Our crews survey power lines, pipelines and quarries, often from a farm track or clearing with no runway. We build our own field equipment and need a battery-electric survey drone that takes off and lands vertically but covers distance on a fixed wing. Two people carry it in a van and join the airframe on site without tools. A damaged wing or tail must be replaceable by any spare.

Our workshop does light fabrication in sheet, wood and small machined parts. It has no autoclave, and only one person is trained in laminating.

The drone must take these existing items:
- survey payloads with a flange for four M4 screws on a 75 mm square and an eight-pole M12 plug, up to 700 mm long and 200 mm deep
- a 0.6 kg stabilised camera with an M24 × 1.5 neck
- our 22.2 V, 30 Ah battery packs, 70 × 95 × 210 mm and 2.56 kg each

One switch, reachable from ahead of the aircraft, must cut every motor.

| Target or limit | Value |
|---|---|
| Yearly volume | 60 |
| Payload | 15 kg |
| Endurance without / with full payload | 2.5 h / 1.5 h |
| Cruise speed | 25 m/s |
| Mass with batteries and camera, no payload | at most 56 kg |
| Load factor in flight | 3.8 g |
| Take-off site, full payload | up to 2,000 m |
| Landing, full payload | 1.2 m/s sink rate |
| Span | at most 5.5 m |
| Longest packed item | 2.05 m |
| Weather | IP54 |
| Build cost, without camera and payload | 45,000 euros |

---

**Energy and weight come first**

I budget 2.0 kW for cruise. Over 2.5 h that is 5.0 kWh, and one pack holds 22.2 V × 30 Ah = 0.67 kWh, so the aircraft needs eight packs: 5.3 kWh and 20.5 kg. The mass budget is 50.6 kg with packs and camera. Cheap shells may exceed it, so I size the lift drives for 76 kg, payload included.

**Separate rotors for lifting and for cruising**

Tilting the lift rotors would save the cruise motors, but it puts pivots and actuators into the path of every rotor's thrust. The pitch doesn't suit either: a 356 mm pitch at the hover speed of 4,400 rpm advances 26 m/s, so at 25 m/s the blade hardly pulls. I use four fixed lift rotors and two pushers, which advance 39 m/s at 6,500 rpm.

One pusher behind the pod would need a 771 mm propeller for the same disc area, and its tips would pass about 70 mm over the ground. Two of 545 mm at the boom ends clear it by 225 mm.

The booms lie 783 mm out. The lift rotors, at x = 226 and 1,675, centre on x = 950, where the payload hangs, so fitting it hardly shifts the balance. The rear discs start about 12 mm behind the wing's trailing edge in plan; at 762 mm they are about as large as this spacing allows.

An inverted V-tail ties the booms together and steers with two surfaces and two servos. A tailplane between two fins would need three, with a rudder on each fin.

**Lift drives, and yaw in hover**

At 76 kg each rotor carries 188 N. That takes an estimated 6.7 N m against a rating of 7.7. At 5,600 rpm a rotor gives about 304 N for 10.8 N m, within the 14 N m peak. Four give 1.6 times the weight at sea level and 1.3 times at 2,000 m, where the air has 82% of its density.

Reaction torque alone turns a wide aircraft slowly: 6.7 N m / 188 N is 0.036 N m per newton of thrust difference. Canting the rotors outward by 8° adds sin 8° × 0.725 m = 0.101, nearly four times the authority in all, for 1% of the lift. The turning directions are chosen so that both effects add. Dowels through the boom's tube fix the cant.

Wound stators and magnet rings are bought; we turn bases, bells and shafts. The bearing next to the bell takes the thrust.

**A wing that comes apart**

A wing half from pod to tip is 2.12 m long without its spar's plug-in end, which is over the packing limit. I split it at y = 830. The outer panel with its protruding spar is then 1.83 m, the longest item. The booms split ahead of the tail for the same reason.

At 3.8 g and 76 kg the wing lifts 2.83 kN on 2.0 m². The part outside the pod takes 40% a side, centred 0.86 m out: 0.98 kN m. The 50 × 44.2 carbon tube has a section modulus of 4,780 mm³, so it sees 205 MPa. The 44 × 40 outer spar sees about 200 MPa at the split. The 25 × 22 tip spar would see 300 MPa at y = 1,400 if it worked alone, so plywood webs tie it to both skins.

The inner spar plugs 299 mm into the pod's sleeve. A second tube behind it stops rotation, and ball lock pins through it hold each joint. Two milled 7075 arms per side tie both spars together, because the boom's pitching moment, an estimated 240 N m, must reach the pod as torsion in the main spar.

**Shells one laminator can't make**

Each aircraft has 22 large shells and sills, or 1,320 a year. Moulded in carbon they would be lighter, but one laminator would have to finish six a day. The cost aim settles it: they are formed from polycarbonate sheet and routed. The frame inside carries the loads: bought carbon tubes and laser-cut birch plywood with tenons that locate each other.

The wing skins need more stiffness. There a 0.5 mm formed face is lined with carbon plies on a 3 mm foam core, laid in the skin itself: eight liners per aircraft, two a day.

Fairings, cradles and brackets are printed in PA12, which needs no tool at 60 a year. The booms' joints and the motor mounts are milled or turned aluminium.

**Control surfaces**

With a hinge-moment coefficient of 0.4, an aileron asks 383 Pa × 0.066² m² × 0.926 m × 0.4 = 0.6 N m. The servo gives 1.1 N m continuously and 3.2 at stall, through equal 24 mm arms.

**Landing on three points**

The front legs are one bow of 10 mm 7075-T6. They take about 46 of the 76 kg. With the rotors still carrying the weight and an estimated 59 N/mm per leg, 1.2 m/s gives 1.4 kN a foot. At the screw holes, 203 mm inboard, the bow is 62 mm wide less two 5.5 mm holes: 284 N m / 850 mm³ = 334 MPa. That would bend 6061; 7075-T6 yields near 500. The tail lands on a polyurethane buffer under a carbon strut, which a fin fairs.

**Power that survives a dead string**

Two strings of four packs give 88.8 V. Full-load hover draws about 160 A, or 177 A at 2,000 m. One string's 200 A fuse carries that; whether its packs do isn't shown. Each string also feeds its own converter, and either converter runs the flight electronics. A lit switch on top of the nose opens the main contactor. A restart of the autopilot leaves it closed, so a glitch doesn't stop the rotors.

Cables run inside. Blind-mate connectors close as wings and tail plug in. Printed ducts keep the motor leads off the spinning bells.

**Assembly and service**

The pod's frame is built and wired in the open, lowered into the belly, then closed by the top shell. Booms are bonded around their tubes; motors and controllers go in from below. Spar ends cure in jigs so that wings and tails interchange. Once the payload plate is off, twelve screws release the belly panel under the fuses and contactor. On site, the inner and outer wings go on, then the tail and the packs. The packs are plugged in last, before the hatches close.

**Check against the brief**

- Payload: the plate holds, with about 23 MPa in bending under 15 kg at 3.8 g, or 560 N, and 44 MPa under the landing's 15 × (2,800/46 + 9.8) = 1,060 N, against a yield near 275. The plywood floor that it hangs from is to be tested at that load. The M4 pattern and M12 socket are there. A 700 mm long payload starts 53 mm behind the leg bow. A 200 mm deep payload clears the ground by about 55 mm at rest, and 35 mm in the landing.
- Mass: missed. The pieces add up to an estimated 58 kg, and 61 kg with cables, against the limit of 56 kg and my budget of 50.6 kg. This is the price of polycarbonate shells. At least 5 kg must go, plus what a larger wing gains. Pod and boom shells bought in carbon come first, with glass fibre over the GNSS receivers, whose signal carbon blocks. The present ones weigh about (1.9 m² × 1.8 mm + 0.8 m² × 1.3 mm) × 1.2 g/cm³ = 5.4 kg, so halving that isn't enough, and the plywood frame and printed parts must lose the rest; saving and price are to be worked out.
- Endurance without payload: missed at that mass. Cruise power grows to 2.0 × 61/50.6 = 2.4 kW, which leaves 2.2 h before hover is counted. Even 56 kg would give only 5.3/2.2 = 2.4 h. Four more packs would put 10 kg on top of the mass limit and don't fit the bay: would you accept a shorter flight?
- Endurance with payload: to be tested. 3.0 kW gives 1.8 h, less hover. Flying 1.5 h leaves 0.8 kWh, under 4 minutes of hover with no reserve, so usable capacity and hover time are to be worked out.
- Cruise at 25 m/s: missed at 2,000 m with full payload, and to be tested lower down. At 76 kg the lift coefficient is 1.0, which leaves little margin to the stall. At 2,000 m it is 1.0/0.82 = 1.2, so the wing needs more area, to be worked out from a stall test, and gains weight. The rear discs bar it from growing aft beside them, so the area must come ahead of the spar or outboard of the discs, and the balance must be worked out again.
- 3.8 g: to be tested on the tip spar, the skins and the sleeve that joins the wings. The sleeve is 54 × 50.2 mm and sees at least 980 N m / 3,910 mm³ = 250 MPa, more than the spars in it.
- 2,000 m site: thrust is 1.3 times the weight on paper; to be tested.
- Landing: the front bow stays under yield in a level landing. The notch at its holes, fatigue and a one-footed touch are to be worked out, and may ask for a wider pad. The printed saddle that passes its load to the pod's side walls, and the tail buffer, are to be tested.
- Span: met, 4.96 m of 5.5 m. Longest packed item: met, 1.83 m of 2.05 m. Carrying by two: met, 61 − 20.5 = 40.5 kg for all parts without packs.
- Joining without tools: met, with pins and latches. The propellers need a hex key, so they travel fitted: lift blades turned across the booms, which stay 1.86 − 0.12 = 1.74 m long, and pushers upright, which keeps the tail 2 × 0.783 + 0.08 = 1.65 m wide.
- Interchangeable wings and tail: provided by the jigs; to be tested.
- Camera: met, on an M24 × 1.5 socket with rubber mounts.
- Battery packs: the size fits, 2 × 95 mm between walls 194 mm apart. Eight stand in the bay under two straps. Do yours take the keyed plug I drew, and give 390/2 = 195 A for seconds?
- Motor cut-off: met. On the nose's flank the hand would pass about 0.25 m from the front rotors' tips, so the switch sits in the middle of the nose's top, just behind the tip, which leaves about 0.4 m.
- IP54: to be tested. Hatches and wing joints are sealed, but the belly has gaps under 1 mm round the posts, which drain it. The booms are open by 2 mm round the lift motors and through 8 mm firewall holes; the plugs inside must be sealed, and so must the motors' windings, which the vented bells leave open to rain.
- Volume: light tooling suits 60 a year; the laminator's time is to be tested.
- Cost: not costed. Formed shells, laser-cut plywood and stock tubes serve it, but prices and hours must be added up against the 45,000 euros before release.

Two electrical margins are thin. Transition draws an estimated 390 A for seconds through two 200 A fuses, and a lift motor at full speed comes close to its 80 A fuse. A blown fuse can drop the aircraft, so the autopilot caps the current at what the live strings' fuses carry, pushers first. The lift motors' fuses can stay: full speed lasts only seconds, and full-load hover takes 160/4 = 40 A each, or 40/√0.82 = 44 A at 2,000 m. Their time curve is still to be checked for hot days. The model below has neither the larger wing nor the lighter shells, frame and printed parts yet, and the wing area holds up its release.

design.py (build123d, millimetres) builds the pieces and their assembly, and ends with product, the parts list, where each made piece names the folder of its shop programs. Part 1 of 5:

FILE: design.py
"""Twin-boom electric VTOL survey aircraft, 4962 mm span. The nose is at x = 0, +x is aft, +y the right wing."""

import math
from bisect import bisect
from collections import namedtuple
from functools import cache

from build123d import *


HULL_WALL, BOOM_WALL, FOIL_WALL, WING_WALL = 1.8, 1.3, 1.0, 0.5
# The wing's skins are a sandwich: two carbon plies with a foam core between them are laid into each formed shell
PLIES, CORE, LINER_EDGES, CORE_EDGES = 0.2, 3, (12, 18), (16, 34)  # the edges lie so far behind the nose and ahead of the trailing edge
BOND = 0.15  # epoxy bond line
SEAM = 0.8  # gap round hatches and at the field joints
# The long seams are lapped inside with glass tape, which cures on the lower shell first and then guides the upper one home
TAPE, TAPE_BOND, TAPE_LAP, NOSE_LAP, EDGE_STRIP = 0.4, 0.2, 10, 8, (3, 16)  # EDGE_STRIP: from and to, ahead of the trailing edge
KEEL_TAPE_X, CHINE_TAPE_Y, CHINE_BONDS, BOOM_TAPE_X = (246, 786), 350, (TAPE_BOND, 0.25), (163, 1780)

# Fuselage: rows of (x, value) on the inside of the shells
HULL_NOSE, HULL_END, ROOT_Y = 2, 1729, 362
CHINE_Z = [(0, 477), (112, 483), (290, 498), (452, 515), (585, 533), (695, 551), (756, 559), (795, 561), (1050, 552.5), (1280, 545), (1350, 538), (1453, 511), (1575, 484), (1730, 454)]
CROWN_Z = [(2, 477), (8, 486), (30, 502), (112, 538), (259, 577), (450, 605), (640, 618), (770, 620), (906, 621), (1207, 609), (1281, 604), (1400, 590), (1500, 567), (1600, 528), (1680, 485), (1729, 454.2)]
KEEL_Z = [(2, 477), (8, 467), (30, 448), (112, 396), (210, 350), (350, 304), (515, 275), (750, 268), (1150, 270), (1400, 274), (1500, 281), (1580, 301), (1650, 348), (1700, 408), (1729, 454.2)]
POD_WIDTH = [(2, 0), (8, 14), (30, 35), (112, 86), (290, 151), (452, 180), (620, 199), (800, 210), (1050, 208), (1300, 186), (1400, 163), (1575, 100), (1722, 29), (1729, 0)]
BLEND_WIDTH = {1: [(0, 0), (650, 0), (850, 20), (1100, 12), (1385, 0), (1730, 0)], -1: [(0, 0), (660, 0), (900, 16), (1150, 16), (1385, 0), (1730, 0)]}  # by so much the pod runs out into the wing, above and below
BLEND_POWER = [(0, 1), (480, 1), (740, 2), (1000, 2), (1300, 1.7), (1490, 1), (1730, 1)]
FULLNESS = {1: 2.45, -1: 3.2}  # of the sections above and below the chine
FRONT_FILLET, REAR_FILLET, LIP = 130, 85, 5  # LIP: the shells thicken over this height toward the seam
STUB_FADE = [(0, 0), (470, 0), (780, 1), (1410, 1), (1480, 0), (1730, 0)]
BUTTOCKS = (0, 11, 23.5, 37.5, 52, 66.5, 79.5, 90.5, 102, 113.5, 124.5, 135, 144, 152.5, 160, 167, 173.5, 179.5, 184.5, 189.5, 194, 198, 202.5, 209.5, 222, 237, 252, 267, 280, 292.5, 304.5, 316.5, 328, *range(340, 410, 11))

# Wing and tail: leading edge, trailing edge and height of the leading edge at two stations along the span
Panel = namedtuple("Panel", "y le te z incidence camber thickness wall")
WING = Panel((ROOT_Y, 2290), (795, 888), (1313, 1160), (561, 569), 1.9, 0.028, 0.131, WING_WALL)
TAIL = Panel((62, 867), (2202, 2329), (2500, 2517), (0, 0), 0, 0, 0.105, FOIL_WALL)
SPLIT_Y = 830  # field joint between inner and outer wing
FOIL_STEPS = [k / 14 for k in range(-14, 15)]  # round a section: the square is the share of the chord, the sign the face
TAIL_SLOPE = 30
TIP_JOINT = (2262, 2334)  # y at the leading and the trailing edge
TIP_ROWS = [((893, 2310, 570), (1153, 2362, 563)), ((907, 2355, 574), (1152, 2390, 569)), ((938, 2398, 581), (1155, 2417, 578)), ((990, 2434, 589), (1161, 2441, 588)), ((1070, 2460, 598), (1170, 2463, 599)), ((1160, 2478, 607), (1180, 2480, 609))]

# Booms: rolled outward, which cants the lift rotors; rows of x, half width, top, keel and seam about the boom's axis
BOOM_Y, BOOM_Z, CANT = 783, 497, 8
BOOM_ROWS = [(117, 2, -28, -32, -30), (120, 9, -22, -38, -30), (130, 19, -12, -44, -29), (150, 35, 2, -49, -27), (190, 57, 20, -52, -22), (226, 64, 25, -53, -18), (262, 57, 26, -53, -15), (300, 38, 27, -54, -12), (345, 31, 29, -55, -10), (470, 31, 32, -55, -6), (530, 30, 35, -44, -3), (600, 29, 38, -34, 0), (740, 30, 40, -36, 0), (1000, 30, 38, -38, 0), (1340, 28, 38, -38, 0), (1420, 29, 38, -44, 0), (1480, 30, 38, -55, 0), (1580, 31, 38, -55, 0), (1630, 50, 38, -54, 0), (1675, 65, 38, -53, 0), (1720, 56, 39, -50, 0), (1780, 42, 40, -43, 0), (1820, 40, 40, -40, 0), (1836, 40, 40, -40, 0)]
BOOM_FULLNESS, BOOM_DRAFT = [(117, 2.2), (226, 2.7), (345, 3.4), (1580, 3.4), (1675, 3.4), (1780, 2.4), (1815, 2), (1836, 2)], 0.045
BOOM_STATIONS = [117, 118.5, 122, 128, 137, 149, 163, *range(180, 360, 19), *range(375, 620, 30), *range(660, 1350, 55), *range(1365, 1560, 30), *range(1570, 1830, 19), 1826, 1836]

# Hatches: x and half width at the front, the middle and the rear, the front edge's middle, the corner radii, and the (x, y) of the turn latches
Hatch = namedtuple("Hatch", "rows front radii latches")
FRONT_HATCH = Hatch(((296, 127), (530, 156), (767, 158)), 263, (5, 60), ((306, -136), (306, 136), (779, 0)))
REAR_HATCH = Hatch(((1281, 128), (1440, 112), (1592, 72)), 1280, (40, 5), ((1580, -83), (1580, 83), (1268, 0)))
HATCHES = (FRONT_HATCH, REAR_HATCH)
LATCH_LENGTH, LATCH_WIDTHS, LATCH_HEIGHT, LATCH_BUSH, LATCH_PIN, LATCH_SEAT = 46, (15, 22), 4.5, 9, 6, 3  # the two on the centre line are the wider
STRIKER, STRIKER_REACH, STRIKER_RAMP = (7, 14), 18, (3, 0.5)  # a pad on the hatch under each shut latch, so far from its pin
HATCH_BOWS, BOW_DEPTH = ((400, 126), (594, 140), (735, 128)), (16, 8)  # under the front hatch: x and half span; deep in the middle and at the ends
SILL_LAP, SILL_LEDGE, SILL_WALL, SILL_CORNER, SILL_REACH = 7, 11, 1.5, 5, 196  # under the shell and under the hatch
SEAL_TAIL, SEAL_BEAD, SEAL_RISE = 3.5, 5.5, 1  # the tail spaces a sill from the shell, and the latched hatch squeezes the bead by a third
ANTENNAS = ((906, 205), (1208, 145))  # x, height
ANTENNA_THREAD = 11.1  # TNC, 7/16-28
ANTENNA_BASE = (38, 3.5)  # round the rear one
PITOT_X, PITOT_Z, PITOT_REACH = 150, 344, 67
BALL_X, BALL_Z, BALL = 208, 231, 92  # the camera gimbal
LEG_X, LEG_WIDTH, LEG_END, LEG_THICK, LEG_FLAT, LEG_RADIUS, LEG_BEND, LEG_LENGTH = 516, 42, 26, 10, 50, 90, 61, 227
LEG_PAD = 62  # under the belly the bow is so wide, to make up for its holes; it narrows through the knees
SADDLE_ENDS, SADDLE_TENONS, SADDLE_TENON, SADDLE_TENON_Z = (474, 644), (492, 622), (24, 10), 330  # along the side walls
FIN_REAR, FIN_CHORDS, FIN_THICK, FIN_FOOT = 1657, (79, 150), 24, 93
TAIL_FOOT, FOOT_STUD, SHOE_FLOOR = (50, 60), (8, 10), 12  # across and high
SWITCH_X, SWITCH = 75, 19  # the arming switch, in the middle of the nose's top, where a hand from ahead stays 0.4 m off the rotors

# The fuselage's plywood frame and what it carries
PLY, RIB, TENON = 5, 3, 30
NOSE_X, FRONT_X, MID_X, REAR_X, TAIL_X = 130, 444, 790, 1180, 1610
WALL_Y, BAY_TOP, LAP_Z, WALL_TENONS = 99.5, 480, 450, (385, 445)
FLOOR_Z, NOSE_DECK_Z, REAR_DECK_Z = 349, 417, 460
SHELF_X, SHELF_Z, SHELF, SHELF_LEG, SHELF_LEGS = 246, 537, (76, 64), 40, ((254, -24), (254, 24))  # lifts the front GNSS receiver under the crown, clear of the packs and their leads
FLOOR_TENONS = {"battery": (490, 610, 730), "power": (850, 985, 1120)}
DECK_TENONS = {NOSE_X: 35, FRONT_X: 50, REAR_X: 50, TAIL_X: 35}
KEEL_TENON_Z = 432
STRUT_X, STRUT_GRIP, STRUT_SCREWS = 1626, 138, ((-14, 480), (14, 480))
POST, POST_Z, POST_Y, PAYLOAD_X, PAYLOAD_PLATE = 14, 264, 40, 950, (134, 104, 5)
LEG_POSTS = [(LEG_X + x, y) for x in (-11, 11) for y in (-POST_Y, POST_Y)]
PAYLOAD_POSTS = [(PAYLOAD_X + x, y) for x in (-55, 55) for y in (-POST_Y, POST_Y)]
PACK, PACK_X, PACK_PITCH, PACK_SOCKET, PACK_PLUG, PACK_POLES = (70, 95, 210), 489, 70, (36, 12, 10), (44, 18, 20), 24
STRAP_Y, STRAP_WIDTH, STRAP_THICK, RING_Z = 19, 25, 1.5, 525
STRAP_X = (PACK_X - PACK[0] / 2, PACK_X + 3 * PACK_PITCH + PACK[0] / 2)
STOP_WIDTH, STOP_Z = 24, BAY_TOP - 11
STOP_X = STRAP_X[1] + 2 + STOP_WIDTH / 2
DROP_X, DROP_Y = 772, (54, 76)  # where the plus and the minus lead of a string go down through the bay's floor
# The power parts hang under their floor, over a screwed panel in the belly
PANEL_X, PANEL, PANEL_RADIUS, PANEL_LAP, PANEL_LEDGE, PANEL_SEAL = 985, (354, 168), 20, 8, 14, (3.5, 3, 2)  # the seal's width, free and squeezed height
PANEL_SCREWS = [(PANEL_X + 75 * k, way * (PANEL[1] / 2 - 5.5)) for k in range(-2, 3) for way in (-1, 1)] + [(PANEL_X + way * (PANEL[0] / 2 - 5.5), 0) for way in (-1, 1)]
BUSBAR_X, BUSBAR, BUSBAR_SCREWS, BUSBAR_TERMINALS, CARRIER_HEIGHT = 1108, (16, 140, 5), (-62, 62), (-42, -14, 14, 42), 20
LUG_PALM, LUG_REACH, LUG_BARREL = 2.5, 24, 11
RISERS = {"branches": (1042, 66), "minus": (1162, 14), "supply": (1002, 72), "sensor": (820, 10), "coil": (992, -16)}  # where leads go up through the power floor
PAYLOAD_SOCKET, PAYLOAD_SOCKET_AT, BOOT = 16, (1080, 145), 64  # the socket is in the right flank, where its plug stays 50 above the payload's face
BUFFER, DAMPER, BUFFER_PITCH, SOCKET_Z, GIMBAL_THREAD = 15, 12, 40, 338, 24
BOARD, BOARD_HOLES, BOARD_SPACER, AUTOPILOT_X, POWER_BOARD_X = (90, 70, 1.6), (78, 58), 8, 1345, 1450
# The boards' upright sockets
AUTOPILOT_PORTS = {"left wing": (-22, -28), "rangefinder": (-1, -28), "left string": (12, -28), "right string": (26, -28), "right wing": (-22, 28), "nose bus": (-1, 28), "rear GNSS": (19, 28), "video radio": (-38, -10), "control radio": (-38, 10), "power": (38, 0), "payload": (38, -17)}
POWER_PORTS = {"left servos": (-22, -27), "contactor": (6, -28), "supply A": (22, -27), "right servos": (-22, 27), "arming switch": (5, 28), "supply B": (22, 27), "autopilot": (-38, 0)}
RANGEFINDER_AT, RANGEFINDER = (1340, -22), 19  # beside the keel web, and behind a payload of 700 length
UNIT_HOLE = 19.25  # in the top shell for the switch, and in the belly for the rangefinder
# Bought units with two screw ears: length, width and height, and the x, y and deck of each
Unit = namedtuple("Unit", "size places")
UNITS = {
    "String fuse": Unit((56, 24, 24), [(858, -60, FLOOR_Z), (858, 60, FLOOR_Z)]),
    "Contactor": Unit((56, 56, 56), [(950, 0, FLOOR_Z)]),
    "Current sensor": Unit((40, 36, 24), [(858, -22, FLOOR_Z), (858, 22, FLOOR_Z)]),
    "Fuse block": Unit((60, 96, 24), [(1050, 0, FLOOR_Z)]),
    "Converter": Unit((76, 52, 18), [(950, -55, FLOOR_Z), (950, 55, FLOOR_Z)]),
    "Mission converter": Unit((76, 52, 18), [(1345, 72, REAR_DECK_Z)]),
    "Video radio": Unit((80, 52, 20), [(1240, -80, REAR_DECK_Z)]),
    "Control radio": Unit((64, 40, 16), [(1240, 80, REAR_DECK_Z)]),
    "GNSS receiver": Unit((52, 52, 16), [(SHELF_X, 0, SHELF_Z), (1555, 10, REAR_DECK_Z)]),
    "Airspeed sensor": Unit((32, 20, 12), [(280, 50, NOSE_DECK_Z)]),
}
EAR, EAR_THICK, PILOT, TEE_NUT = 4, 2, 2.3, 4  # an ear's hole beyond the case; the pilot hole of a 2.9 tapping screw; an M3 tee nut's barrel

# Spars: outside, bore and the ends along the span or the boom
Tube = namedtuple("Tube", "d bore start end")
SPAR_X, SPAR_Z, DRAG_X, DRAG_Z, TAIL_SPAR_X = 965, 571, 1130, 561, 2365
SLEEVE, INNER_SPAR, OUTER_SPAR, TIP_SPAR = Tube(54, 50.2, -361, 361), Tube(50, 44.2, 62, 829), Tube(44, 40, 650, 1400), Tube(25, 22, 1300, 2240)
DRAG_SLEEVE, DRAG_SPAR, DRAG_PIN = Tube(30, 25.2, -361, 361), Tube(25, 22.2, 210, 829), Tube(22, 19, 680, 1095)
TAIL_SPAR, SPINE, TAIL_STRUT = Tube(14, 12, -30, 866), Tube(36, 32, 204, 1785.8), Tube(16, 10, TAIL_FOOT[1] + SHOE_FLOOR, 484)
ROOT_LOCK_Y, OUTER_LOCK_Y, LOCK_PIN, LOCK_HOLES, LOCK_WELL = 300, 715, 6, (6.1, 6.8), 19.5
ROOT_RIB_Y, INNER_RIBS, OUTER_RIBS, TAIL_RIBS = 358, (366, 560, 755, 826.5), (833.5, 1090, 1338, 1600, 2000, 2234), (250, 640)
LINED_RIBS = INNER_RIBS[1:-1] + OUTER_RIBS[1:-1]  # the skins' plies run on under these
SPAR_WEB_X, SPAR_WEB_BAYS = SPAR_X + TIP_SPAR.d / 2 + BOND + RIB / 2, tuple(zip((OUTER_SPAR.end, *OUTER_RIBS[3:5]), OUTER_RIBS[3:]))
PLUG_X, PLUG_Z, ROOT_PLUG, OUTER_PLUG, TAIL_PLUG, PLUG_DEPTH = 1050, 567, (72, 22), (30, 14), (26, 26), 18
JOINT_SEAL, JOINT_SEAL_WIDTH, JOINT_SEAL_SHORT = 6, 4, 55  # a foam ring between the ribs of each wing joint, which ends so far ahead of the trailing edge
# Two arms tie the spars of an inner wing together, so that the main spar takes the boom's pitching moment to the pod in torsion
TORQUE_ARM_Y, TORQUE_EYE, TORQUE_WIDTH, TORQUE_WEB, TORQUE_WINDOW = (390, 770), 3, 16, 4, (72, 14)
FIT = 0.2  # play of a bonded tube in its hole

# Ailerons and ruddervators: ends along the span, chord behind the hinge, nose radius, how far the servo's shaft lies ahead, throw, and length of the end caps' bands
Flap = namedtuple("Flap", "panel start end chord radius reach throw band")
AILERON, RUDDERVATOR = Flap(WING, 1348, 2274, 66, 10, 100, 20, 40), Flap(TAIL, 80, 765, 51, 6.5, 140, 25, 28)
FLAP_GAP, FLAP_LIP, HINGE_ROD, HINGE_SHARES, HINGE_SLOT = 1.5, 5, 3, (-0.42, 0, 0.42), 6
CAP_WALL, CAP_BAND, CAP_PLUG = 1.5, (8, 1), 4
# The linkage lies under the skin
SHROUD_X, LINK_Y, ARM, ARM_THICK, ROD_END, ROD_END_WIDTH = -15.5, -30, 24, 3, 21, 6
SERVO, SERVO_UP, SERVO_AXIS, SERVO_EARS, SERVO_HOLES, SERVO_ARM_Z = (40.4, 20, 36.7), 10, 10.1, 54.5, (49.5, 10), 15.5
COVER, COVER_CENTRE, COVER_SCREWS, FRAME_THICK = (75, 65), (10, -19.5), (67, 57), 5
LENS_AT, LENS, LIGHT_AT, LIGHT, TIP_SPIGOT, TAIL_SPIGOT = (888, 2345), 33, (924, 2345, 575), 8, 15, 14

# Booms
LIFT_X, LIFT_ANGLES = (226, 1675), (92, 88, 88, 92)  # blades from +x: left front, left rear, right front, right rear
MOTOR_Z, MOTOR_WELL, PUSHER_X = -25, 109, 2502
COLLAR_X, JOINT_X, TAIL_BOOM = 1836, 1860, Tube(80, 78, 1870, 2522)
# Inside the booms
FORMERS, CONTROLLER_X, CONTROLLER, CONTROLLER_Z, CONTROLLER_EAR = (349, 740, 1300, 1592), (415, 1525), (64, 36, 24), -31.5, -12
HEAT_SINK = (100, 8)  # longer than the controller's case, so that the leads pass the keel's window with it
CRUISE_CONTROLLER, TRAY_X, TRAY_Z, TRAY, TRAY_PASTE = (70, 32, 18), PUSHER_X - 85, -32, (88, 36), 0.05
TRAY_SCREWS_X = (TRAY_X - 39, TRAY_X, TRAY_X + 39)  # through the tail boom's wall, opposite the tail panel
FIREWALL, FIREWALL_SEAT, FIREWALL_RIM, FIREWALL_HOLES, FIREWALL_SCREW_X, FIREWALL_ANGLES = 4, TAIL_BOOM.bore - 0.5, 70, 55, PUSHER_X - 6, (45, 135, 225, 315)
MOUNT_LENGTH, MOUNT_WIDTH, MOUNT_FOOT, SADDLE, SADDLE_RADIUS, HANGER_LENGTH, HANGER_WEB = 44, 60, 7, 41, 12, 30, (2, 18)
PYLON_X, PYLON_WIDTH, PYLON_WINDOW = (882, 1220), 48, (932, 1152, 29)
CABLE_SLOTS = (27, -40)  # over and under the spine
SLOT, DUCT_Z, DUCT_MOUTH, DUCT_WALL = (28, 10), -27, 46, 1.2  # a duct takes each lift motor's leads from this radius, over the rotor's rim and through the former
SPINE_SLOT_X, SPINE_SLOT = 1730, (38, 16)  # the tail's leads enter the spine here, and reach the back of their socket along its bore
# Dowels through the spine place and clock what is bonded to it
DOWEL, DOWEL_HOLE, COLLAR_DOWEL_X, CRADLE_DOWEL_X = (3, 40), 3.1, 1773, CONTROLLER[0] / 2 + CONTROLLER_EAR
DOWELS_X = (*LIFT_X, SPAR_X, DRAG_X, *[x + CRADLE_DOWEL_X for x in CONTROLLER_X], COLLAR_DOWEL_X)
KEY_RADIUS = 24  # a peg on each half of the tail's connector clocks it
COLLAR_WEB_X, COLLAR_BORE, PLUG_FACE_X, SPIGOT_X, LATCH_SCREWS_X, KEEPER_X, TAIL_CABLE_X = 1786, 72, 1805, 1812, (1842, 1853), 1865.5, 2290
GROMMET = 8  # leads leave the tail boom through these
# Cross holes: place, diameter, whether through both walls, and the angle from the tube's x; a lock pin's balls catch behind the outer tube
CrossHole = namedtuple("CrossHole", "place d through angle", defaults=(False, 0))
TUBE_HOLES = {
    DRAG_SLEEVE: [CrossHole(y, LOCK_HOLES[0], True) for y in (-ROOT_LOCK_Y, ROOT_LOCK_Y)],
    DRAG_SPAR: [CrossHole(ROOT_LOCK_Y, LOCK_HOLES[1], True), CrossHole(OUTER_LOCK_Y, LOCK_HOLES[0], True)],
    DRAG_PIN: [CrossHole(OUTER_LOCK_Y, LOCK_HOLES[1], True)],
    SPINE: [CrossHole(x, DOWEL_HOLE, True, 90) for x in DOWELS_X],
    TAIL_BOOM: [CrossHole(TAIL_SPAR_X, TAIL_SPAR.d + FIT), CrossHole(TAIL_CABLE_X, GROMMET), *[CrossHole(FIREWALL_SCREW_X, 3.4, angle=angle) for angle in FIREWALL_ANGLES], *[CrossHole(x, 3.4, angle=180) for x in TRAY_SCREWS_X]],
}

# Motors and propellers
Motor = namedtuple("Motor", "stator stack slots poles outside yoke neck flange feet screw bearing hub circle pilot vents wave")
LIFT = Motor(94, 26, 24, 28, 105, 2.5, 65, 72, (20, 48), 5, (15, 28, 7, 19.2), 42, 30, 10, (31, 19), (27.6, 23, 1.4))
CRUISE = Motor(56, 36, 12, 14, 66, 3, 28, 50, (28, 28), 4, (10, 22, 6, 13.8), 34, 22, 8, (23.5, 8), (21.6, 17.8, 1.2))
FLANGE, STACK_Z, WINDING, AIR_GAP, PROP_HUB, PROP_PLATE, SPINNER_LENGTH, SPINNER_SLOT = 6, 11, 4, 0.5, 12, 2, 42, (32, 19)
REGISTER = (62, 2)  # the spinner's bore, and how far it reaches over a step on the cruise motor's bell; the two are marked and balanced together
LIFT_GROOVE = (35, 61)  # between the bearings' tower and the stator's seat; the motor's screws are reached in it through the bell's vents
LIFT_SHAFT_FLANGE = (38, 4)  # the propeller's screws go through the bell into it
Propeller = namedtuple("Propeller", "motor diameter pitch chord")
LIFT_PROP, PUSHER_PROP = Propeller(LIFT, 762, 356, 76), Propeller(CRUISE, 545, 356, 44)
# Share of the radius, of the greatest chord, and thickness as a share of the hub's
BLADE_ROWS = [(0, 0.48, 0.94), (0.07, 0.48, 0.94), (0.14, 0.57, 0.86), (0.24, 0.86, 0.66), (0.34, 1, 0.54), (0.5, 0.87, 0.42), (0.7, 0.63, 0.31), (0.9, 0.39, 0.22), (0.97, 0.3, 0.19), (1, 0.22, 0.17)]
BLADE_EDGE = 1.2  # trailing edge
# Screw heads: across and high
HEADS = {"cap": {3: (5.5, 3), 4: (7, 4), 5: (8.5, 5)}, "button": {3: (5.7, 1.65), 4: (7.6, 2.2), 5: (9.5, 2.75)}, "pan": {2.2: (4.2, 1.8), 2.9: (5.5, 2.4)}, "sunk": {5: (11.2, 0)}}

UP, DOWN = (Align.CENTER, Align.CENTER, Align.MIN), (Align.CENTER, Align.CENTER, Align.MAX)
BOOM = Pos(0, BOOM_Y, BOOM_Z) * Rot(-CANT, 0, 0)  # the right boom
TAIL_PANEL = Pos(0, -BOOM_Y, BOOM_Z) * Rot(TAIL_SLOPE, 0, 0)  # the left panel
ALONG_X, ALONG_Y, OVER = Plane.YZ.location, Rot(-90, 0, 0), Rot(180, 0, 0)  # turn a piece's z aft, to the right, down


def curve(rows):
    """A fair curve through rows of (x, value) that never overshoots them."""
    xs, vs = zip(*sorted(rows))
    steps = [b - a for a, b in zip(xs, xs[1:])]
    rates = [(b - a) / h for a, b, h in zip(vs, vs[1:], steps)]
    inner = [3 * (g + h) / ((2 * h + g) / p + (h + 2 * g) / q) if p * q > 0 else 0 for p, q, g, h in zip(rates, rates[1:], steps, steps[1:])]
    slopes = [rates[0], *inner, rates[-1]]

    def value(x):
        k = min(max(bisect(xs, x) - 1, 0), len(steps) - 1)
        t, h = min(max((x - xs[k]) / steps[k], 0), 1), steps[k]
        return (1 + 2 * t) * (1 - t) ** 2 * vs[k] + t * (1 - t) ** 2 * h * slopes[k] + t * t * (3 - 2 * t) * vs[k + 1] + t * t * (t - 1) * h * slopes[k + 1]

    return value


def crossing(f, a, b):
    """Where f, positive at a, falls to zero on the way to b."""
    for _ in range(40):
        a, b = ((a + b) / 2, b) if f((a + b) / 2) > 0 else (a, (a + b) / 2)
    return a


def spline(points):
    return Edge.make_spline(list(points), parameters=list(range(len(points))))


def lines(*points):
    return [Edge.make_line(a, b) for a, b in zip(points, points[1:])]


def ribbon(outer, inner):
    """The closed section between two fair curves."""
    return Wire([spline(outer), *lines(outer[-1], inner[-1]), spline(inner[::-1]), *lines(inner[0], outer[0])])


def bunched(count):
    """Fractions from 0 to 1 that lie closer at both ends."""
    return [(1 - math.cos(math.pi * k / count)) / 2 for k in range(count + 1)]


def along(panel, pair, y):
    return pair[0] + (pair[1] - pair[0]) * (y - panel.y[0]) / (panel.y[1] - panel.y[0])


def ordinate(panel, s, side):
    """Height of a NACA four-digit section over its chord line, as a share of the chord; side 1 is the upper face."""
    s = min(max(s, 0), 1)
    half = 5 * panel.thickness * (0.2969 * s**0.5 - 0.126 * s - 0.3516 * s**2 + 0.2843 * s**3 - 0.1036 * s**4)
    return panel.camber * ((0.8 * s - s * s) / 0.16 if s < 0.4 else (0.2 + 0.8 * s - s * s) / 0.36) + side * half


def foil_z(panel, x, y, side):
    """Height of the inside of a panel's skin; side 0 gives the camber line."""
    le, te = along(panel, panel.le, y), along(panel, panel.te, y)
    return along(panel, panel.z, y) - (x - le) * math.tan(math.radians(panel.incidence)) + (te - le) * ordinate(panel, (x - le) / (te - le), side)


def foil_row(panel, y, side):
    le, te = along(panel, panel.le, y), along(panel, panel.te, y)
    return [Vector(x, y, foil_z(panel, x, y, side)) for x in (le + (te - le) * s for s in (t * t for t in FOIL_STEPS if t >= 0))]


def normals(grid, side):
    """Outward normals of rows of points that run aft and follow each other along +y."""
    near = lambda row, k: row[min(k + 1, len(row) - 1)] - row[max(k - 1, 0)]
    return [[near(row, i).cross(near([r[i] for r in grid], j)).normalized() * side for i in range(len(row))] for j, row in enumerate(grid)]


def skin(grid, side, wall, seam=None):
    """A half shell on the outside of the grid; both long edges end in a flat rim for the bond, which follows the seam."""
    land, sections = Vector(0, 0, side * wall * (1 if seam else 0.9)), []
    for j, (row, out) in enumerate(zip(grid, normals(grid, side))):
        inner, before, after = 0 < j < len(grid) - 1, grid[max(j - 1, 0)], grid[min(j + 1, len(grid) - 1)]
        inside, rims = list(row), []
        for k, way in ((0, -1), (-1, 1)):
            inside[k] += Vector(0, 0, side * BOND / 2)
            rim = Vector(after[k].Y - before[k].Y, inner * (before[k].X - after[k].X)).normalized() * (0.9 * way * wall)
            rims.append(rim + land + Vector(0, 0, seam(row[k].X + rim.X) - seam(row[k].X) if seam else 0))
        shares = [max(1 - abs(p.Z - seam(p.X)) / LIP, 0) if seam else 0 for p in row]
        outside = [p + Vector(n.X, inner * n.Y, n.Z) * wall * (1 - t) + rims[2 * i >= len(row)] * t for i, (p, n, t) in enumerate(zip(row, out, shares))]
        outside[0], outside[-1] = inside[0] + rims[0], inside[-1] + rims[1]
        sections.append(Wire([spline(outside), *lines(outside[-1], outside[-1] - land, inside[-1]), spline(inside[::-1]), *lines(inside[0], outside[0] - land, outside[0])]))
    return Solid.make_loft(sections, ruled=len(grid) == 2)


chine_z, crown_z, keel_z, pod_width, blend_power, stub_fade = map(curve, (CHINE_Z, CROWN_Z, KEEL_Z, POD_WIDTH, BLEND_POWER, STUB_FADE))
blend_width = {side: curve(rows) for side, rows in BLEND_WIDTH.items()}


def inside_edges(x, y):
    """How far a point lies inside the front and the rear edge of the planform, where a fillet joins pod and wing."""
    behind = (x - along(WING, WING.le, y), along(WING, WING.te, y) - x)
    return [math.hypot(max(d + r, 0), max(pod_width(x) - y + r, 0)) - r for d, r in zip(behind, (FRONT_FILLET, REAR_FILLET))]


@cache
def hull_ends(y):
    """Front and rear end of the fuselage's planform at y."""
    return [crossing(lambda x: inside_edges(x, y)[k] - 1e-9, SPAR_X, tip) for k, tip in enumerate((HULL_NOSE, HULL_END))]


def hull_z(x, y, side):
    """Height of the inside of the upper (1) or lower (-1) fuselage shell: the pod, blended into the wing's root section."""
    y, chord, crest = abs(y), WING.te[0] - WING.le[0], 0.33 if side > 0 else 0.2
    front, rear = inside_edges(x, y)
    stub = chord * ordinate(WING, min(front / chord, crest), side) * ordinate(WING, max(1 - rear / chord, crest), side) / ordinate(WING, crest, side)
    pod = max(1 - (y / max(pod_width(x) + blend_width[side](x), 0.01)) ** (FULLNESS[side] * blend_power(x) ** 0.5), 0) ** blend_power(x)
    return chine_z(x) + pod * ((crown_z if side > 0 else keel_z)(x) - chine_z(x)) + (1 - pod) * stub * stub_fade(x)


@cache
def hull_grid(side):
    stations = [-y for y in BUTTOCKS[:0:-1]] + list(BUTTOCKS)
    return [[Vector(x, y, hull_z(x, y, side)) for x in (a + (b - a) * s for s in bunched(36))] for y in stations for a, b in [hull_ends(abs(y))]]


@cache
def hull_loft(side):
    """A fuselage shell as it is formed, wider than the wing roots."""
    return skin(hull_grid(side), side, HULL_WALL, chine_z)


@cache
def hull_skin(side):
    return hull_loft(side).split(Plane.XZ.offset(-ROOT_Y)).split(Plane.XZ.offset(ROOT_Y), Keep.BOTTOM)


@cache
def panel_skin(panel, y0, y1, side):
    return skin([foil_row(panel, y, side) for y in (y0, y1)], side, panel.wall)


boom_width, boom_top, boom_keel, boom_seam = (curve([(row[0], row[k]) for row in BOOM_ROWS]) for k in range(1, 5))
boom_fullness = curve(BOOM_FULLNESS)


def boom_section(x, side, wall=0.0, past=-BOND / 2):
    """Half of the boom's section, wall inside its outer face, closed past the seam."""
    edge = boom_top if side > 0 else boom_keel
    inset = lambda f: wall * math.hypot(1, (f(x + 1) - f(x - 1)) / 2)
    half, seam = boom_width(x) - inset(boom_width), boom_seam(x) - side * past
    n = boom_fullness(x) + 1.5 * wall * (boom_fullness(x) - 2) / max(half, 20)
    high = edge(x) - side * inset(edge) - seam
    points = []
    for k in range(17):
        c, s = math.cos(math.pi * k / 16), abs(math.sin(math.pi * k / 16))
        r = (abs(c) ** n + s**n) ** (-1 / n)
        points.append(Vector(x, r * c * (half - BOOM_DRAFT * min(n - 2, 1) * abs(high) * r * s), seam + high * r * s))
    return Wire([spline(points), *lines(points[-1], points[0])])


@cache
def boom_body(side):
    return Solid.make_loft([boom_section(x, side) for x in BOOM_STATIONS])


@cache
def boom_room(side):
    return Solid.make_loft([boom_section(x, side, BOOM_WALL, 0.25) for x in [118.9, 121, 124, *BOOM_STATIONS[3:-1], BOOM_STATIONS[-1] + 1]])


def foil_wire(spot, across, off):
    """A section from the lower trailing edge round the nose, off outside the curve that spot gives."""
    points = [spot(t) + (spot(t + 0.001) - spot(t - 0.001)).cross(across).normalized() * off for t in FOIL_STEPS]
    return Wire([spline(points), *lines(points[-1], points[0])])


def panel_section(panel, y0, y1, off, back=1.0):
    """A panel's upright section from y0 at the leading edge toward y1 at the trailing edge, as far as the share back."""
    le, te = Vector(along(panel, panel.le, y0), y0), Vector(along(panel, panel.te, y1), y1)

    def spot(t):
        p = le + (te - le) * (t * t * back)
        return Vector(p.X, p.Y, foil_z(panel, p.X, p.Y, math.copysign(1, t)))

    return foil_wire(spot, Vector(0, 0, 1).cross(te - le).normalized(), off)


def tip_section(le, te, off, back=1.0):
    le, chord = Vector(le), Vector(te) - Vector(le)
    across = Vector(0, 0, 1).cross(chord).normalized()
    return foil_wire(lambda t: le + chord * (t * t * back) + chord.cross(across) * ordinate(WING, t * t * back, math.copysign(1, t)), across, off)


def twin(place):
    """The mirror image of a place, for a piece that is symmetric about its own XZ plane, or mirrored in it."""
    plane = Plane(place)
    return Plane(*(Vector(v.X, -v.Y, v.Z) for v in (plane.origin, plane.x_dir, plane.z_dir))).location


def sides(*places):
    """The places and their mirror images, those on the left first."""
    twins = [twin(place) for place in places]
    return [*twins, *places] if places[0].position.Y >= 0 else [*places, *twins]


def corners(length, width, x=0, y=0):
    return [(x + a * length / 2, y + b * width / 2) for a in (-1, 1) for b in (-1, 1)]


def circle(diameter, count, start=0):
    return [(diameter / 2 * math.cos(a), diameter / 2 * math.sin(a)) for a in (math.radians(start + 360 * k / count) for k in range(count))]


def polygon(points, plane=Plane.XZ, radius=0):
    with BuildSketch(plane) as sketch:
        Polygon(*points, align=None)
        if radius:
            fillet(sketch.vertices(), radius)
    return sketch.sketch


def stepped(*steps):
    """Half section of a turned piece from rows of (diameter, z): up its outside and back down its bore."""
    return polygon([(d / 2, z) for d, z in steps])


def prism(sketch, low=-200, high=800):
    """What stands over a sketch on the XY plane, between two heights."""
    return Solid.extrude(sketch.faces()[0].translate((0, 0, low)), (0, 0, high - low))


def mirrored(piece):
    with BuildPart() as image:
        add(piece.mirror(Plane.XZ))
    return image.part


# ---------------------------------------------------------------- Standard and bought parts


@cache
def make_screw(head, d, length):
    across, high = HEADS[head][d]
    tip = [(0, -length), (0.2 * d, -length), (d, 0.8 * d - length)] if head == "pan" else [(0, -length), (0.76 * d, -length), (d, 0.12 * d - length)]
    shapes = {
        "cap": [(d, 0), (across, 0), (across, 0.9 * high), (0.9 * across, high), (0, high)],
        "button": [(d, 0), (across, 0), (across, 0.15 * high), (0.91 * across, 0.4 * high), (0.7 * across, 0.8 * high), (0.42 * across, high), (0, high)],
        "pan": [(d, 0), (across, 0), (across, 0.58 * high), (0.65 * across, high), (0, high)],
        "sunk": [(d, (d - across) / 2), (across, 0), (0, 0)],
    }
    with BuildPart() as screw:
        revolve(stepped(*tip, *shapes[head]))
        with BuildSketch(Plane.XY.offset(high)):
            if head == "pan":
                Rectangle(0.55 * across, 0.14 * across)
                Rectangle(0.14 * across, 0.55 * across)
            else:
                RegularPolygon(d * (0.4 if head == "cap" else 0.31), 6, major_radius=False)
        extrude(amount=-0.55 * (high or d / 2), mode=Mode.SUBTRACT)
    return screw.part


@cache
def make_nut(d, flats, high):
    with BuildPart() as nut:
        with BuildSketch():
            RegularPolygon(flats / 2, 6, major_radius=False)
            Circle(d / 2, mode=Mode.SUBTRACT)
        extrude(amount=high)
    return nut.part


@cache
def make_tee_nut():
    """The flange lies under z = 0; its prongs are left off"""
    with BuildPart() as nut:
        revolve(stepped((3, -1), (10, -1), (10, 0), (TEE_NUT, 0), (TEE_NUT, 4), (3, 4)))
    return nut.part


@cache
def make_ring(outside, bore, length):
    """A washer, a spacer or a rod, standing on z = 0."""
    with BuildPart() as ring:
        Cylinder(outside / 2, length, align=UP)
        if bore:
            Hole(bore / 2)
    return ring.part


@cache
def make_dowel():
    with BuildPart() as dowel:
        Cylinder(DOWEL[0] / 2, DOWEL[1], align=UP)
        chamfer(dowel.edges().filter_by(GeomType.CIRCLE), 0.3)
    return dowel.part


@cache
def make_wave_washer(outside, bore, height):
    """Three waves of 0.3 sheet, drawn at the working height."""
    rise = (height - 0.3) / 2
    rims = [Edge.make_spline([(x, y, rise + rise * math.cos(3 * math.atan2(y, x))) for x, y in circle(d, 36)], periodic=True) for d in (bore, outside)]
    with BuildPart() as washer:
        extrude(Face.make_surface_from_curves(*rims), 0.3, dir=(0, 0, 1))
    return washer.part


@cache
def make_tube(tube):
    """A tube along z about its middle; those of carbon come with a lead-in at both ends."""
    middle = (tube.start + tube.end) / 2
    with BuildPart() as piece:
        Cylinder(tube.d / 2, tube.end - tube.start)
        Hole(tube.bore / 2)
        if tube not in (TAIL_BOOM, TAIL_SPAR):
            chamfer(piece.edges().filter_by(GeomType.CIRCLE), 0.5)
        if tube is SPINE:
            with BuildSketch(Plane.YZ):
                with Locations((0, SPINE_SLOT_X - middle)):
                    SlotOverall(*SPINE_SLOT, rotation=90)
            extrude(amount=tube.d, mode=Mode.SUBTRACT)
        for place, d, through, angle in TUBE_HOLES.get(tube, ()):
            with Locations(Pos(0, 0, place - middle) * Rot(0, 0, angle) * Rot(0, 90, 0)):
                Cylinder(d / 2, 2 * tube.d, align=Align.CENTER if through else UP, mode=Mode.SUBTRACT)
    return piece.part


def spanwise(tube, x, z):
    """The place of a tube along y, with its x pointing down."""
    return Plane((x, (tube.start + tube.end) / 2, z), (0, 0, -1), (0, 1, 0)).location


@cache
def make_lock_pin(grip):
    with BuildPart() as pin:
        revolve(stepped((0, -grip - 7), (4.2, -grip - 7), (LOCK_PIN, -grip - 6.1), (LOCK_PIN, 0), (10, 0), (10, 2), (16, 2), (18, 3), (18, 14), (16, 15), (6, 15), (6, 18.5), (0, 18.5)))
        with Locations((2.3, 0, -grip - 0.9), (-2.3, 0, -grip - 0.9)):
            Sphere(1.1)
    return pin.part


@cache
def make_connector(size, male):
    """One half of a blind-mate pair that meets at z = 0: the socket lies below, the plug above."""
    length, width = size
    with BuildPart() as half:
        with BuildSketch(Plane.XY.offset(0.2 if male else -PLUG_DEPTH)):
            SlotOverall(length, width) if length > width else Circle(width / 2)
        extrude(amount=PLUG_DEPTH - 0.2)
        nose = 5.4 if male else 5
        with BuildSketch(Plane.XY.offset(-8 if male else -8.5)):
            SlotOverall(length - nose, width - nose) if length > width else Circle((width - nose) / 2)
        extrude(amount=9, mode=Mode.ADD if male else Mode.SUBTRACT)
    return half.part


@cache
def make_tail_connector(male):
    """Its tab lies on the web that carries it, with a peg in the web's hole."""
    half, seat, way = make_connector(TAIL_PLUG, male), (SPIGOT_X if male else COLLAR_WEB_X + 4) - PLUG_FACE_X, 1 if male else -1
    with BuildPart() as keyed:
        add(half)
        with BuildSketch(Plane.XY.offset(seat)):
            with Locations(((KEY_RADIUS + TAIL_PLUG[0] / 2) / 2, 0)):
                SlotCenterToCenter(KEY_RADIUS - TAIL_PLUG[0] / 2, 6)
        extrude(amount=-2.5 * way)
        with Locations((KEY_RADIUS, 0, seat)):
            Cylinder(DOWEL[0] / 2, 4, align=UP if male else DOWN)
    return keyed.part


@cache
def make_unit(size, fins=0, ear=EAR):
    """A cased unit on z = 0 with a screw ear at each end; with a negative ear the screws are sunk in the case."""
    length, width, height = size
    with BuildPart() as unit:
        Box(length, width, height, align=UP)
        fillet(unit.edges().filter_by(Axis.Z), 3)
        with BuildSketch():
            SlotCenterToCenter(length + 2 * ear, 2 * EAR)
        extrude(amount=EAR_THICK)
        with Locations(*[(x, y, height) for x, y in unit_screws(size, ear=ear)]):
            CounterBoreHole(1.7, 3.6, height - EAR_THICK, height)
        if fins:
            with Locations((0, 0, height)), GridLocations(0, width / (fins + 1.5), 1, fins):
                Box(length, 2, 5, align=DOWN, mode=Mode.SUBTRACT)
    return unit.part


@cache
def make_lift_controller():
    """The leads leave the ends of the potted case, and turn up within the length of the heat sink."""
    (_, width, height), (length, thick), case = CONTROLLER, HEAT_SINK, make_unit(CONTROLLER, ear=CONTROLLER_EAR)
    with BuildPart() as controller:
        with BuildSketch(Plane.XY.offset(height)):
            RectangleRounded(length, width, 3)
            Rectangle(CONTROLLER[0] - 6, width, mode=Mode.SUBTRACT)
        extrude(amount=-thick)
        add(case)
        with Locations((0, 0, height)), GridLocations(0, 3.8, 1, 8):
            Box(length, 2, 5, align=DOWN, mode=Mode.SUBTRACT)
    return controller.part


def unit_screws(size, x=0, y=0, ear=EAR):
    return [(x + way * (size[0] / 2 + ear), y) for way in (-1, 1)]


@cache
def make_buffer(d):
    with BuildPart() as buffer:
        Cylinder(d / 2, BUFFER, align=UP)
        with Locations(Pos(0, 0, BUFFER), OVER):
            Hole(2, 6)
    return buffer.part


# ---------------------------------------------------------------- Motors and propellers: z points from the mount to the propeller


def levels(motor):
    """Top of the stator stack, of the base's neck, underside and top of the bell's disc, and the propeller's seat."""
    stack = STACK_Z + motor.stack
    inside = stack + 3 + (LIFT_SHAFT_FLANGE[1] if motor is LIFT else 2)
    return stack, stack + 2, inside, inside + 4, inside + 7


@cache
def make_motor_base(motor):
    """The bearing next to the bell is pressed in and takes the thrust; the other slides in its seat, on a wave washer."""
    top, seat, width = levels(motor)[1], motor.bearing[1] - 0.012, motor.bearing[2]
    slide, shoulder = motor.bearing[1] + 0.02, FLANGE + width + motor.wave[2]
    with BuildPart() as base:
        revolve(stepped(
            (motor.flange - 1, 0), (motor.flange, 0.5), (motor.flange, FLANGE - 0.5), (motor.flange - 1, FLANGE), (motor.neck + 4, FLANGE), (motor.neck + 4, STACK_Z),
            (motor.neck - 0.06, STACK_Z), (motor.neck - 0.06, top - 0.5), (motor.neck - 1.06, top), (seat + 0.8, top), (seat, top - 0.4), (seat, top - width),
            (seat - 3, top - width), (seat - 3, shoulder), (slide, shoulder), (slide, 0.5), (slide + 1, 0),
        ))
        if motor is LIFT:
            revolve(stepped(*[(d, FLANGE) for d in LIFT_GROOVE], *[(d, top) for d in LIFT_GROOVE[::-1]]), mode=Mode.SUBTRACT)
        with Locations(*corners(*motor.feet)):
            Hole((motor.screw + 0.5 * (motor is LIFT)) / 2)  # clear in the lift motor, tapped in the cruise motor
    return base.part


@cache
def make_bearing_spacer(motor):
    """The cap clamps the inner rings against it."""
    bore, _, width, shoulder = motor.bearing
    return make_ring(math.floor(shoulder), bore + 0.25, levels(motor)[1] - FLANGE - 2 * width)


@cache
def make_bearing_ring(motor, inner):
    bore, outside, width, shoulder = motor.bearing
    with BuildPart() as ring:
        add(make_ring(shoulder, bore, width) if inner else make_ring(outside, shoulder + 0.2, width))
        chamfer(ring.edges().filter_by(GeomType.CIRCLE), 0.3)
        with Locations((0, 0, width / 2)):
            Torus(shoulder / 2 + 0.6, 1.55 if inner else 1.5, mode=Mode.SUBTRACT if inner else Mode.ADD)
    return ring.part


@cache
def make_stator(motor):
    tooth = math.pi * motor.stator / motor.slots
    root, tip = motor.neck / 2 + 3.5, motor.stator / 2 - 2.5
    with BuildPart() as stator:
        with BuildSketch(Plane.XY.offset(STACK_Z)):
            Circle(motor.stator / 2)
            with PolarLocations(motor.stator / 2, motor.slots, 180 / motor.slots):
                Rectangle(2 * (motor.stator / 2 - root), 1.2, mode=Mode.SUBTRACT)
            Circle(motor.neck / 2, mode=Mode.SUBTRACT)
        extrude(amount=motor.stack)
        with Locations(Pos(0, 0, STACK_Z) * OVER):
            CounterSinkHole(motor.neck / 2, motor.neck / 2 + 0.5, counter_sink_angle=90)
        with BuildSketch(Plane.XY.offset(STACK_Z - WINDING)):
            with PolarLocations((root + tip) / 2, motor.slots):
                Rectangle(tip - root, 0.52 * tooth)
        extrude(amount=motor.stack + 2 * WINDING)
    return stator.part


@cache
def make_magnet_ring(motor):
    with BuildPart() as ring:
        with BuildSketch(Plane.XY.offset(STACK_Z)):
            Circle(motor.outside / 2 - motor.yoke / 2)
            Circle(motor.stator / 2 + AIR_GAP, mode=Mode.SUBTRACT)
            with PolarLocations(motor.stator / 2, motor.poles):
                Rectangle(12, 1.5, mode=Mode.SUBTRACT)
        extrude(amount=motor.stack)
        with BuildSketch(Plane.XY.offset(STACK_Z - 2)):
            Circle(motor.outside / 2)
            Circle(motor.outside / 2 - motor.yoke, mode=Mode.SUBTRACT)
        extrude(amount=motor.stack + 5)
        chamfer(ring.edges().group_by(Axis.Z)[-1].sort_by(SortBy.RADIUS)[0], 0.4)
    return ring.part


@cache
def make_bell(motor):
    stack, _, inside, disc, seat = levels(motor)
    spigot, hollow, bore = motor.outside - 2 * motor.yoke - 0.1, motor.stator + 2 * AIR_GAP, motor.bearing[0] - 1
    step, under = REGISTER[0] - 0.02, disc - REGISTER[1]
    edge = [(motor.outside, under), (step, under), (step, disc - 0.3), (step - 0.6, disc)] if motor is CRUISE else [(motor.outside, disc - 0.5), (motor.outside - 1, disc)]
    with BuildPart() as bell:
        revolve(stepped(
            (spigot - 0.6, stack + 0.5), (spigot, stack + 0.8), (spigot, stack + 3), (motor.outside, stack + 3), *edge,
            (motor.hub, disc), (motor.hub, seat - 0.5), (motor.hub - 1, seat), (bore, seat), (bore, inside + 0.5), (bore + 1, inside), (hollow, inside), (hollow, stack + 0.5),
        ))
        with Locations(*circle(motor.circle, 4, 45)):
            Hole(2.25 if motor is LIFT else 2)  # clear in the lift motor, tapped in the cruise motor
        with PolarLocations(motor.vents[0], 8, 22.5):
            Hole(motor.vents[1] / 2)
    return bell.part


@cache
def make_shaft(motor):
    _, top, inside, _, seat = levels(motor)
    d, collar, start, end = motor.bearing[0], math.floor(motor.bearing[3]), FLANGE + 0.2, seat + PROP_HUB - 1
    journal, press, pilot = d + 0.005, d - 1 + 0.03, motor.pilot - 0.05  # k5 in the bearings
    flange, under = LIFT_SHAFT_FLANGE[0], inside - LIFT_SHAFT_FLANGE[1]
    shoulder = [(collar, under), (flange - 0.6, under), (flange, under + 0.3), (flange, inside - 0.3), (flange - 0.6, inside)] if motor is LIFT else [(collar, inside)]
    with BuildPart() as shaft:
        revolve(stepped(
            (0, start), (d - 1, start), (journal, start + 0.5), (journal, top), (collar, top), *shoulder, (press, inside), (press, seat - 0.7), (press - 0.6, seat - 0.2),
            (pilot, seat - 0.2), (pilot, end - 0.5), (pilot - 1, end), (0, end),
        ))
        with Locations(Pos(0, 0, start) * OVER, *([Pos(0, 0, end)] if motor is CRUISE else [])):
            Hole(2, 12)
        if motor is LIFT:
            with Locations(*circle(motor.circle, 4, 45)):
                Hole(2)
    return shaft.part


@cache
def make_shaft_cap(motor):
    with BuildPart() as cap:
        Cylinder(math.floor(motor.bearing[3]) / 2, 2.5, align=DOWN)
        Hole(2.25)
    return cap.part


@cache
def make_prop_plate(motor):
    with BuildPart() as plate:
        with BuildSketch():
            Circle(motor.hub / 2)
            Circle(motor.pilot / 2, mode=Mode.SUBTRACT)
            with Locations(*circle(motor.circle, 4, 45)):
                Circle(2.25, mode=Mode.SUBTRACT)
        extrude(amount=PROP_PLATE)
    return plate.part


blade_chord, blade_thickness = (curve([(row[0], row[k]) for row in BLADE_ROWS]) for k in (1, 2))

def blade_camber(prop, hand, x, s):
    """The camber line at the share s of the chord, x along the blades; the thrust points to -z, and hand 1 turns counter-clockwise about z."""
    share = min(abs(x) / prop.diameter * 2, 1)
    chord = max(prop.chord * blade_chord(share), 0.62 * prop.motor.hub * (share < 0.3))
    twist = min(max(share - 0.05, 0) / 0.2, 1)
    slope = min(prop.pitch / (2 * math.pi * max(abs(x), 1)), 0.75) * twist * twist * (3 - 2 * twist)
    width, ahead = chord / math.hypot(1, slope), 0.5 - 0.3 * twist * (1 - share**3)
    return Vector(x, math.copysign(1, x) * hand * (ahead - s) * width, (s - ahead) * width * slope - 0.14 * width * twist * s * (1 - s))


def blade_point(prop, hand, x, s, side):
    thick = PROP_HUB * blade_thickness(abs(x) / prop.diameter * 2) * (prop.chord / LIFT_PROP.chord) ** 0.3
    half = (thick - BLADE_EDGE / 2) * 1.3 * s**0.5 * (1 - s) + BLADE_EDGE / 2 * s**0.5
    return blade_camber(prop, hand, x, s) + Vector(0, 0, side * half)


def blade_stations(prop):
    return [4 + (prop.diameter / 2 - 4) * k / 26 for k in range(27)]


@cache
def make_propeller(prop, hand):
    sections = []
    for x in blade_stations(prop):
        points = [blade_point(prop, hand, x, t * t, math.copysign(1, t)) for t in FOIL_STEPS[::2]]
        sections.append(Wire([spline(points), *lines(points[-1], points[0])]))
    blade, hub = Solid.make_loft(sections), prop.motor.hub + 2
    with BuildPart() as propeller:
        revolve(stepped((0, -PROP_HUB / 2), (hub - 0.4, -PROP_HUB / 2), (hub, 0), (hub - 0.4, PROP_HUB / 2), (0, PROP_HUB / 2)))
        with PolarLocations(0, 2):
            add(blade)
        Hole(prop.motor.pilot / 2 + 0.05)
        with Locations(*circle(prop.motor.circle, 4, 45)):
            Hole(2.25)
    return propeller.part


@cache
def make_spinner():
    rim, end, bore, foot = CRUISE.outside / 2, SPINNER_LENGTH, REGISTER[0] / 2, -REGISTER[1]
    with BuildPart() as spinner:
        with BuildSketch(Plane.XZ):
            with BuildLine():
                Polyline((rim - 24, end), (4, end), (4, end - 5), (2.25, end - 5), (2.25, end - 9), (16, end - 9), (rim - 7, end - 16), (bore, end - 24), (bore, foot + 0.3), (bore + 0.3, foot), (rim, foot), (rim, end - 24))
                RadiusArc((rim, end - 24), (rim - 24, end), -24)
            make_face()
        revolve()
        Box(3 * rim, SPINNER_SLOT[0], 2 * SPINNER_SLOT[1], mode=Mode.SUBTRACT)
    return spinner.part


# ---------------------------------------------------------------- Booms: x as on the aircraft, y and z about the boom's axis


@cache
def make_boom_top():
    start, end, width = PYLON_WINDOW
    with BuildPart() as shell:
        add(boom_body(1))
        add(boom_room(1), mode=Mode.SUBTRACT)
        with BuildSketch():
            with Locations(((start + end) / 2, 0)):
                RectangleRounded(end - start, width, 5.2)
        extrude(amount=60, mode=Mode.SUBTRACT)
    return shell.part


@cache
def make_boom_bottom():
    with BuildPart() as shell:
        add(boom_body(-1))
        add(boom_room(-1), mode=Mode.SUBTRACT)
        with BuildSketch():
            with Locations(*[(x, 0) for x in LIFT_X]):
                Circle(MOTOR_WELL / 2)
            with Locations(*[(x, 0) for x in CONTROLLER_X]):
                RectangleRounded(HEAT_SINK[0] + 1.5, CONTROLLER[1] + 1.5, 5.2)
        extrude(amount=-70, mode=Mode.SUBTRACT)
    return shell.part


def boom_lap(x, depth):
    """Points up across the boom's right seam, so deep inside the shells."""
    lower, upper = (boom_section(x, side, BOOM_WALL + depth, 0).edges().sort_by(SortBy.LENGTH)[-1] for side in (-1, 1))
    return [lower @ (TAPE_LAP / lower.length), upper @ 0, upper @ (TAPE_LAP / upper.length)]


@cache
def make_boom_tape(mirror=False):
    if mirror:
        return mirrored(make_boom_tape())
    sections = [Face(Wire.make_polygon(boom_lap(x, TAPE_BOND) + boom_lap(x, TAPE_BOND + TAPE)[::-1])) for x in BOOM_STATIONS[3:]]
    with BuildPart() as tape:
        loft(sections)
        for x, keep in zip(BOOM_TAPE_X, (Keep.TOP, Keep.BOTTOM)):
            split(bisect_by=Plane.YZ.offset(x), keep=keep)
    return tape.part


@cache
def make_former(x):
    """Lies in its own XZ plane."""
    narrow = min((x - RIB / 2, x + RIB / 2), key=lambda x: boom_width(x) + boom_top(x) - boom_keel(x))
    halves = [boom_section(narrow, side, BOOM_WALL + 0.2, 0).edges().sort_by(SortBy.LENGTH)[-1] for side in (1, -1)]
    flat = min(point.Y for point in boom_lap(narrow, 2 * TAPE_BOND + TAPE))  # clears the seam tapes
    with BuildPart() as former:
        extrude(Face(Wire(halves)).translate((-narrow - RIB / 2, 0, 0)).rotate(Axis.Z, 90), RIB, dir=(0, 1, 0))
        Box(2 * flat, RIB, 200, mode=Mode.INTERSECT)
        with BuildSketch(Plane.XZ):
            Circle((SPINE.d + FIT) / 2)
            with Locations(*[(0, z) for z, there in ((CABLE_SLOTS[0], boom_top(x) > 36), (DUCT_Z, x in FORMERS[::3])) if there]):
                SlotOverall(*SLOT)
        extrude(amount=RIB, both=True, mode=Mode.SUBTRACT)
    return former.part


@cache
def make_lead_duct(reach):
    """x runs from a lift motor's axis to its former, reach away. The leads are drawn taut through it as the motor goes in, and tied to its tongue;
    their slack and plugs stay behind the former, over the controller's window."""
    width, height, end = SLOT[0] - 2 * BOND, SLOT[1] - 2 * BOND, reach + RIB
    with BuildPart() as duct:
        with BuildSketch(Plane.YZ.offset(DUCT_MOUTH)):
            with Locations((0, DUCT_Z)):
                SlotOverall(width, height)
        extrude(amount=end - DUCT_MOUTH)
        with BuildSketch(Plane.YZ.offset(DUCT_MOUTH + 10)):
            Circle(SADDLE / 2)
            Rectangle(12, -DUCT_Z, align=(Align.CENTER, Align.MAX))
            Circle(SPINE.d / 2 + BOND, mode=Mode.SUBTRACT)
        extrude(amount=8)
        with Locations((end, 0, DUCT_Z - height / 2)):
            Box(16, 14, DUCT_WALL, align=UP)
        with BuildSketch(Plane.YZ):
            with Locations((0, DUCT_Z)):
                SlotOverall(width - 2 * DUCT_WALL, height - 2 * DUCT_WALL)
        extrude(amount=end, mode=Mode.SUBTRACT)
    return duct.part


@cache
def make_motor_mount():
    with BuildPart() as mount:
        with Locations((0, 0, MOTOR_Z)):
            Box(MOUNT_LENGTH, SADDLE, SADDLE / 2 - MOTOR_Z, align=UP)
            fillet(mount.edges().filter_by(Axis.X).group_by(Axis.Z)[-1], SADDLE_RADIUS)
            Box(MOUNT_LENGTH, MOUNT_WIDTH, MOUNT_FOOT, align=UP)
        with Locations(ALONG_X):
            Hole((SPINE.d + FIT) / 2)
        with Locations(ALONG_Y):
            Hole(DOWEL_HOLE / 2)
        with Locations(*corners(*LIFT.feet)):
            Hole(LIFT.screw / 2)
    return mount.part


def hanger_eye(spar):
    """Height of a spar over the boom's axis, and the outside of the eye round it."""
    return (SPAR_Z if spar is INNER_SPAR else DRAG_Z) - BOOM_Z, max(spar.d + 6, HANGER_LENGTH)


def hanger_outline(spar):
    """A hanger as seen along its spar."""
    height, eye = hanger_eye(spar)
    with BuildSketch(Plane.XZ) as outline:
        with Locations((0, height)):
            Circle(eye / 2)
        with Locations((0, -SADDLE / 2)):
            Rectangle(HANGER_LENGTH, height + SADDLE / 2, align=(Align.CENTER, Align.MIN))
        fillet(outline.vertices().filter_by(lambda corner: 0 < corner.Y < height), 7)
    return outline.sketch


@cache
def make_hanger(spar):
    outline, (inner, outer) = hanger_outline(spar), HANGER_WEB
    with BuildPart() as hanger:
        extrude(outline.translate((0, inner, 0)), outer - inner, dir=(0, 1, 0))
        Box(HANGER_LENGTH, SADDLE, SADDLE)
        with Locations(ALONG_X):
            Hole((SPINE.d + FIT) / 2)
        with Locations(Pos(0, 0, hanger_eye(spar)[0]) * ALONG_Y):
            Hole((spar.d + FIT) / 2)
        with Locations(Rot(-CANT, 0, 0) * ALONG_Y):  # this dowel sets the rotors' cant
            Hole(DOWEL_HOLE / 2)
    return hanger.part
